**Hand-over after the customer visit: rack depth adapters**

The customer fits out network cabinets and two-post frames. His rails and panels are often too short or too long for the rack, and he wants some switches set back so that their cables stay inside. He needs a pair of rail depth adapter brackets for one rack unit. Volume is 20,000 pairs a year.

**What it must do**
- Move the mounting plane 90 to 115 mm away from the posts.
- Carry 35 kg shared over four posts, or 4 kg on two posts with its centre up to 100 mm beyond the new plane.
- Keep the pair under 125 g without hardware, as it ships in a small mailer.
- Go in with an ordinary cross-head screwdriver, 6 mm shaft, leaving the units above and below in place.

**What it must fit**
- 19 inch racks to EIA-310. Hole lines are 465.1 mm apart, with 450 mm clear between posts. One unit is 44.45 mm high, with holes 6.35, 22.225 and 38.1 mm from its boundary.
- The new plane must repeat that hole pattern and spacing, take standard cage nuts (9.5 mm square holes), and keep the 450 mm clear.
- 10-32 pan head screws, heads 9.5 mm. Some sites use M6, heads 12 mm.
- Some posts stand up to 3 mm too far out on each side.
- Most of his racks have flat rails; some two-post frames have deep channel posts. He would like to extend or recess on both.

**Surroundings**
Indoor equipment rooms. Black, to match the racks. Hands and cables pass the edges.

**Who makes it**
A general metal goods firm with laser cutting, presses, press brakes, machining, welding and its own toolroom. Outside suppliers do casting, extrusion, plastics moulding, plating, painting and fasteners.

## Design

**Two load cases, one small bracket**

I rate the pair a little above the request: 40 kg on four posts and 4.5 kg on two. Four posts give 40 × 9.81 / 4 = 98 N at each corner, acting down at the new plane. If the equipment's rail is stiff, it holds that end square. If the rail can tip, the bracket is a plain cantilever, which is the worse case for its middle.

On two posts each bracket carries 22 N. With the weight centred 100 mm beyond the new plane, that adds a moment of 2.2 N m where the equipment is screwed on.

The rack leaves little room. A post's edge is (465.1 − 450) / 2 = 7.55 mm inboard of its hole line, and nothing may stand further in.

**Getting back onto the hole line**

One strip with a flange at each end does the job. The question is which way the flanges point.

- **Both flanges outboard, a C.** The web must sit inside the 7.55 mm. With its crown 7.45 mm from the hole line, the near edge of a 9.6 mm square is 2.65 mm from that crown. The bend takes up 2.7 mm, so the cage nut has no flat to hook onto.
- **A Z with right angles.** The cage nut gets its flat, but the squares land on the other side of the web. Even with the square hard against the bend, they miss the hole line by more than 13 mm a side.
- **A Z with a slanting web.** The web starts 7.45 mm inboard at the post and ends 15 mm outboard at the equipment. The squares return to the hole line with 7.5 mm of flat between them and the bend.

I take the slanting Z. At 101 mm over the flanges, the web slants 12.4 degrees and both bends are 102.4 degrees. The bracket is symmetric about mid-height, so the same one turned over serves the other post.

**Reaching screws behind a slanting web**

The post screws are driven from the equipment side, through the outer squares. The slanting web crosses that path, so I cut a notch in each long edge. This leaves a waist 22 mm wide and 46 mm long.

A 6 mm shaft on the screw's axis comes within 12.9 mm of mid-height. The waist reaches 11 mm, so the shaft clears it by 1.9 mm. The notches start 16.5 mm from the post's face. There the web's underside is 2.9 mm inboard of the hole line, so the screwdriver leans up to about one degree to pass. A start at 18.5 mm would bar it.

The screw heads also have to get past that short shoulder. On the final hole line a 9.5 mm head would foul it. The slots are therefore centred 2.25 mm further outboard: the screws start mid-slot, and the bracket is then pushed outward until the heads meet the bend. The slots are 11 × 6.5 mm, 31.75 mm apart, with their long axes across the rack. At 10 mm long they would stop an M6 screw 0.3 mm short of the hole line. From the pushed-out position the bracket can slide about 5.3 mm inward for posts that stand too wide.

**Sheet thickness**

The material is cold rolled HC340LA steel, 1.5 mm, with a yield of at least 320 MPa along the coil. DC01, at 140 MPa, would yield too soon when the equipment is pushed sideways.

- **Waist, tipping rail:** 98 N × 84.5 mm / (1.5 × 22² / 6) = 68 MPa in bending, as long as the equipment keeps the flange from twisting. The R3 corners raise this locally to an estimated 136 MPa, still to be tested.
- **Nut flange, two posts:** 2.2 N m over screws 31.75 mm apart is 70 N. Half the flange resists it at the bend: 70 × 12.3 / (21.75 × 1.5² / 6) = 105 MPa. At the near edge of the squares only 7.35 mm of that half is left: 70 × 4.8 / (7.35 × 1.5² / 6) = 122 MPa.
- **Nut flange, stiff rail:** the rail's hold puts a moment on this flange too. An even split with the post flange would give 98 × 50.5 / 31.75 = 156 N on a screw and 156 × 12.3 / 8.2 = 234 MPa at the bend and 156 × 4.8 / 2.76 = 271 MPa at the near edge of the squares, both under yield on average. This flange is the softer of the two, so it takes less. I estimate a peak of about 100 MPa, still to be tested.
- **Post flange, slid 3 mm inward, tipping rail:** the upper screw pulls 98 × 101 / 31.75 = 312 N, with its head 3 mm from the bend. 312 × 3 / 8.2 = 114 MPa.

In 1.2 mm sheet, the even split on a stiff rail would bring the nut flange's bend to about 370 MPa, which is over yield. In 2 mm sheet the pair would weigh about 143 g, which is over the limit.

A rib stiffens the web sideways instead. It is 60 × 12 mm, pressed 2 mm inboard with sloping flanks, and raises the waist's section from 8.25 to 16.6 mm³ at no extra weight. It starts 7 mm from the post flange's bend, so its crown stays behind the post's edge.

**Thin bars that the standard dictates**

The bracket is 43.5 mm wide, so it stays within its unit when coated. The outer squares then leave bars of only 1.1 mm at the long edges, less than the sheet's thickness. An open blanking die would twist them. The slots end 1.5 mm from their bend, and forming would pull them out of shape if they were punched flat.

Laser cutting and a press brake would suit a few hundred pairs. At 40,000 brackets a year, press tools are justified, and they let the holes come after the bends:

1. Shear blanks from coil slit to width, with no side scrap.
2. Press the rib while the web is at full width, then form both bends in one stroke. Both have a 1.2 mm inside radius, run the full width and need no reliefs.
3. Cut the waist from above, then the slots and the R3 corners of the post flange.
4. Pierce the squares last, with the long edges backed and the flange under a pad.
5. Tumble off the burrs.
6. Degrease, phosphate and powder coat black, 0.06 mm a face.

The squares are punched at 9.6 mm, so the coat brings them to about 9.5 mm. Pre-painted coil would save the last step but leave every cut edge bare.

**Hardware in the bag**

Four 10-32 screws and four cage nuts are bought and packed loose. They are ordinary rack hardware, so the bracket needs no inserts or welded nuts. For M6 sites the bag holds M6 cage nuts and M6 screws with 9.5 mm heads, a special order. A fitting sheet goes in every bag.

**Fitting it in the rack**

1. Put one bracket on its post, with the square-hole flange pointing inboard, and start two screws mid-slot. M6 screws must have 9.5 mm heads too, as 12 mm ones foul the shoulder mid-slot.
2. Turn the other bracket over and do the same on the opposite post.
3. Run the screws nearly down, push both brackets outward and tighten through the empty squares. On wide posts, slide them inward to restore the spacing first.
4. Clip in the cage nuts and screw on the equipment.

**Check against the brief**

- **Shift of 90 to 115 mm:** met, 101 mm.
- **Hole pattern and 465.1 mm spacing:** met as drawn with 10-32 screws, and with the special M6 screws with 9.5 mm heads. Missed with the usual M6 screws on standard posts: their 12 mm heads leave the squares 1.25 mm inboard on each side, 462.6 mm apart. Gauge the squares against the slots on first pieces.
- **450 mm clear:** not shown. As drawn with 10-32 screws it is 450.1 mm coated, but the 0.04 mm a side to spare is less than the sheet's thickness tolerance. Work out a tighter bend before release, and gauge it on first pieces. The special M6 screws leave the same. Missed with the usual M6 screws: the 12 mm heads reach the bend 1.25 mm sooner on each side and leave 447.6 mm.
- **Within one unit:** met if the bracket is centred on its screws, 43.6 mm coated against 44.45 mm. A 10-32 screw has almost 0.8 mm of play up and down in its slot, which can let the bracket drop nearly 0.4 mm past the boundary. Centre it before tightening.
- **Standard cage nuts:** to be tested with a nut in coated first pieces.
- **Posts 3 mm too wide:** met, 5.3 mm of travel with 10-32 screws.
- **35 kg on four posts:** to be tested, because of the waist's corners and, on a stiff rail, the nut flange.
- **4 kg on two posts:** to be tested. The 122 MPa at the higher 4.5 kg rating is an average, which leaves out the squares' sharp corners.
- **Pair under 125 g:** met. The nominal figure is 105 g, and the drawn shape works out at 107 g.
- **Screwdriver access, neighbours in place:** met when extending, with a shaft at least 100 mm long. To be tested when recessing, where deep neighbouring units may crowd the handle.
- **Flat and channel posts:** met on flat rails. Recessing on deep channel posts is missed, since the web runs outboard behind the post's edge and hits the channel. That takes a bracket of another shape, so before release the customer must say whether extending alone will do there.
- **Black, safe edges, indoor use:** black and indoor use are met by the powder coat. The edges are to be tested by hand on first pieces, as the square-hole flange keeps square corners that only tumbling breaks.
- **20,000 pairs a year:** met by the press route.

Four weak spots stay open:

- The bracket is thin sideways. With both ends held parallel, a plain waist in DC01 would yield at about 8.25 mm³ × 140 MPa / 34 mm = 34 N, or some 70 N for the pair. Nobody should lean on equipment that is pulled out. Someone will, hence the stronger steel and the rib. The waist now holds to 16.6 × 320 / 34 = 156 N, and the web's bends to 16.3 × 320 / 48 = 109 N. The rib does not help the nut flange, though, and the squares leave it only 2 × 7.35 × 1.5² / 6 = 5.5 mm³. Where the push levers it about its free edge, it yields at about 5.5 × 320 / 50 = 35 N, still some 70 N for the pair. A person leaning exceeds that, so a stiffer form has to be worked out within the weight before release. Then push sideways, both ways, with equipment fitted, and watch that flange.
- Nothing stops both brackets being fitted with their square-hole flanges outboard, which leaves only 435 mm clear when the squares are on the hole lines. The fitting sheet shows the right way, with both pointing inboard, but the bracket itself must be marked too, and the model has no mark yet.
- The 1.1 mm bars need checking on the first pieces off the tools.
- The coat insulates, so equipment needs its own earth lead, and the fitting sheet must say so.

The model below has no tighter bend, no stiffer nut flange, no mark and no bracket for recessing on deep channel posts.

design.py (build123d, millimetres) builds the pieces and their assembly, and ends with product, the parts list, where each made piece names the folder of its shop programs. Its other words: bodies: what moves as one, the first standing still; order: each copy with the way it comes from, and how far; stands: false if it is held, hung or bolted down; mounted: what a wall, door or bench holds; carries: the load of its use; yearly: how many are made in a year; spec: the ratings, loads, sizes and flows of such a product; tools: tool points with their payload.

FILE: design.py
"""1U rail depth adapter: a pair of like Z brackets, one of them turned over."""
from math import asin, atan2, cos, degrees, hypot, radians, sin

from build123d import *


# EIA-310 19 inch rack
PITCH = 15.875
HOLE_SPAN, OPENING = 465.1, 450  # between the posts' hole lines, and clear between the posts

# Z section
STEEL = "steel HC340LA"  # cold rolled
T = 1.5  # sheet
COAT = 0.06  # powder, on each face
BEND_R = 1.2  # inside both bends
LENGTH = 101  # over both flanges: the shift of the mounting plane
WIDTH = 43.5  # upright in the rack; coated, it stays within a 1U panel's 43.65

# Across the rack: the post's screws and the squares stand on one hole line, with the post flange's bend inboard
HOLE_LINE = 15  # from the crown of the nut flange's bend
INBOARD = (HOLE_SPAN - OPENING) / 2 - 0.1  # on to the crown of the post flange's bend, which stays behind the post's edge when coated

# Post flange
SLOT_L, SLOT_W = 11, 6.5  # for 10-32 pan head rack screws, and M6 with 9.5 mm heads
SLOT_OFFSET = 2.25  # outboard of the hole line: the screws are started mid-slot, then the bracket is pushed outward and tightened
POST_EDGE = 7.5  # middle of the slots to the free edge
POST_CORNER_R = 3

# Nut flange
SQUARE = 9.6  # cage nut holes, 9.5 when coated
NUT_EDGE = 6.5  # hole line to the free edge

# Web
SHOULDER = 16.5  # from the post's face to the waist; 18.5 would bar a 6 mm screwdriver
WAIST_L, WAIST_W, WAIST_R = 46, 22, 3
RIB_L, RIB_W, RIB_H = 60, 12, 2  # pressed inboard, along the waist
RIB_SLOPE = 3  # run of its flanks
RIB_START = 7  # from the post flange's bend: the crown stays behind the post's edge

PAIR_GAP = 110

HEIGHT = HOLE_LINE + INBOARD
SLOT_LINE = HOLE_LINE - SLOT_OFFSET
MID_R, OUTER_R = BEND_R + T / 2, BEND_R + T
RUN, DROP = LENGTH - 2 * OUTER_R, HEIGHT - 2 * OUTER_R  # between the centres of the bends
SLANT = degrees(atan2(DROP, RUN) + asin(2 * MID_R / hypot(RUN, DROP)))  # of the web, tangent to both bends
BEND = 90 + SLANT
SIN, COS = sin(radians(SLANT)), cos(radians(SLANT))
WEB = (RUN - 2 * MID_R * SIN) / COS  # straight length between the bends
POST_LEG = HEIGHT - OUTER_R - SLOT_LINE + POST_EDGE  # straight lengths of the flanges
NUT_LEG = HOLE_LINE + NUT_EDGE - OUTER_R
WEB_PLANE = Plane((0, OUTER_R + BEND_R * SIN, HEIGHT - OUTER_R + BEND_R * COS), x_dir=(1, 0, 0), z_dir=(0, SIN, COS))  # underside


def z_section(post_leg, nut_leg):
    """Middle line of the sheet: post flange, bend, web, bend, nut flange."""
    with BuildLine() as section:
        post_flange = PolarLine((T / 2, HEIGHT - OUTER_R - post_leg), post_leg, 90)
        post_bend = JernArc(post_flange @ 1, post_flange % 1, MID_R, -BEND)
        web = PolarLine(post_bend @ 1, WEB, -SLANT)
        nut_bend = JernArc(web @ 1, web % 1, MID_R, BEND)
        PolarLine(nut_bend @ 1, nut_leg, 90)
    return section.line


def make_bracket():
    with BuildPart() as bracket:
        with BuildSketch(Plane.YZ):
            trace(z_section(POST_LEG, NUT_LEG), line_width=T)
        extrude(amount=WIDTH / 2, both=True)

        # Free corners of the post flange
        fillet(edges().filter_by(Axis.Y).group_by(Axis.Y)[0], POST_CORNER_R)

        # Waist: a notch in each long edge lets a screwdriver, leaning a degree, pass from the outer squares to the screws
        with BuildSketch():
            with Locations((0, SHOULDER + WAIST_L / 2)), GridLocations(WAIST_W + WIDTH, 0, 2, 1):
                Rectangle(WIDTH, WAIST_L)
        extrude(amount=HEIGHT, mode=Mode.SUBTRACT)
        fillet(edges(Select.LAST).filter_by(Axis.Z), WAIST_R)

        # Rib: raised on the web's inboard face, then hollowed from the underside
        for face, mode in ((WEB_PLANE.offset(T), Mode.ADD), (WEB_PLANE, Mode.SUBTRACT)):
            for rise, inset in ((0, 0), (RIB_H, 2 * RIB_SLOPE)):
                with BuildSketch(face.offset(rise)):
                    with Locations((0, RIB_START + RIB_L / 2)):
                        SlotOverall(RIB_L - inset, RIB_W - inset, rotation=90)
            loft(mode=mode)

        # Slots over the top and bottom holes of the unit
        with BuildSketch(Plane.XZ):
            with Locations((0, SLOT_LINE)), GridLocations(2 * PITCH, 0, 2, 1):
                SlotOverall(SLOT_L, SLOT_W, rotation=90)
        extrude(amount=-T, mode=Mode.SUBTRACT)

        # Squares for the equipment's cage nuts
        with BuildSketch(Plane.XZ.offset(-LENGTH)):
            with Locations((0, HOLE_LINE)), GridLocations(PITCH, 0, 3, 1):
                Rectangle(SQUARE, SQUARE)
        extrude(amount=T, mode=Mode.SUBTRACT)
    return bracket.part


if __name__ == "__main__":
    bracket = make_bracket()
    assembly = Compound(children=[
        Location((0, 0, 0)) * bracket,  # Bracket-1
        Location((-WIDTH - PAIR_GAP, 0, HEIGHT), (0, 180, 0)) * bracket,  # Bracket-2
    ])

RATED_KG = 40  # on four posts; 4.5 on two
CORNER_LOAD = round(RATED_KG * 9.81 / 4)  # newtons, along the width, with the nut flange bolted to the equipment's rail
PAIR = ["Bracket-1", "Bracket-2"]

product = {
    "name": "1U rail depth adapter brackets",
    "yearly": 20000,  # pairs
    # The kit's four loose 10-32 screws and four cage nuts are left out
    "pieces": {"Bracket": {"folder": "bracket", "material": STEEL, "finish": "black paint"}},  # a powder coat
    "bodies": {"pair": PAIR},  # two separate brackets, each still on its own post
    "order": [{"put": PAIR}],
    "stands": False,
    "mounted": PAIR,  # each on a flat rack rail, its nut flange pointing inboard, by two rack screws through its slots
    "carries": [{"on": PAIR, "newtons": 2 * CORNER_LOAD, "way": [1, 0, 0]}],
    "spec": {
        "grams": 105,
        "rated_kg": RATED_KG,
        "mates": [[copy, "rack 19 rail"] for copy in PAIR],  # the slots; the squares repeat one unit of a post
        "swap": {"pull": [0, 1, 0], "grip": "Bracket-1", "tools": True},  # off the post, once its two screws are out
        "loads": [{"on": "Bracket-1", "newtons": CORNER_LOAD, "way": [1, 0, 0], "at": [0, LENGTH, HOLE_LINE]}],
    },
}
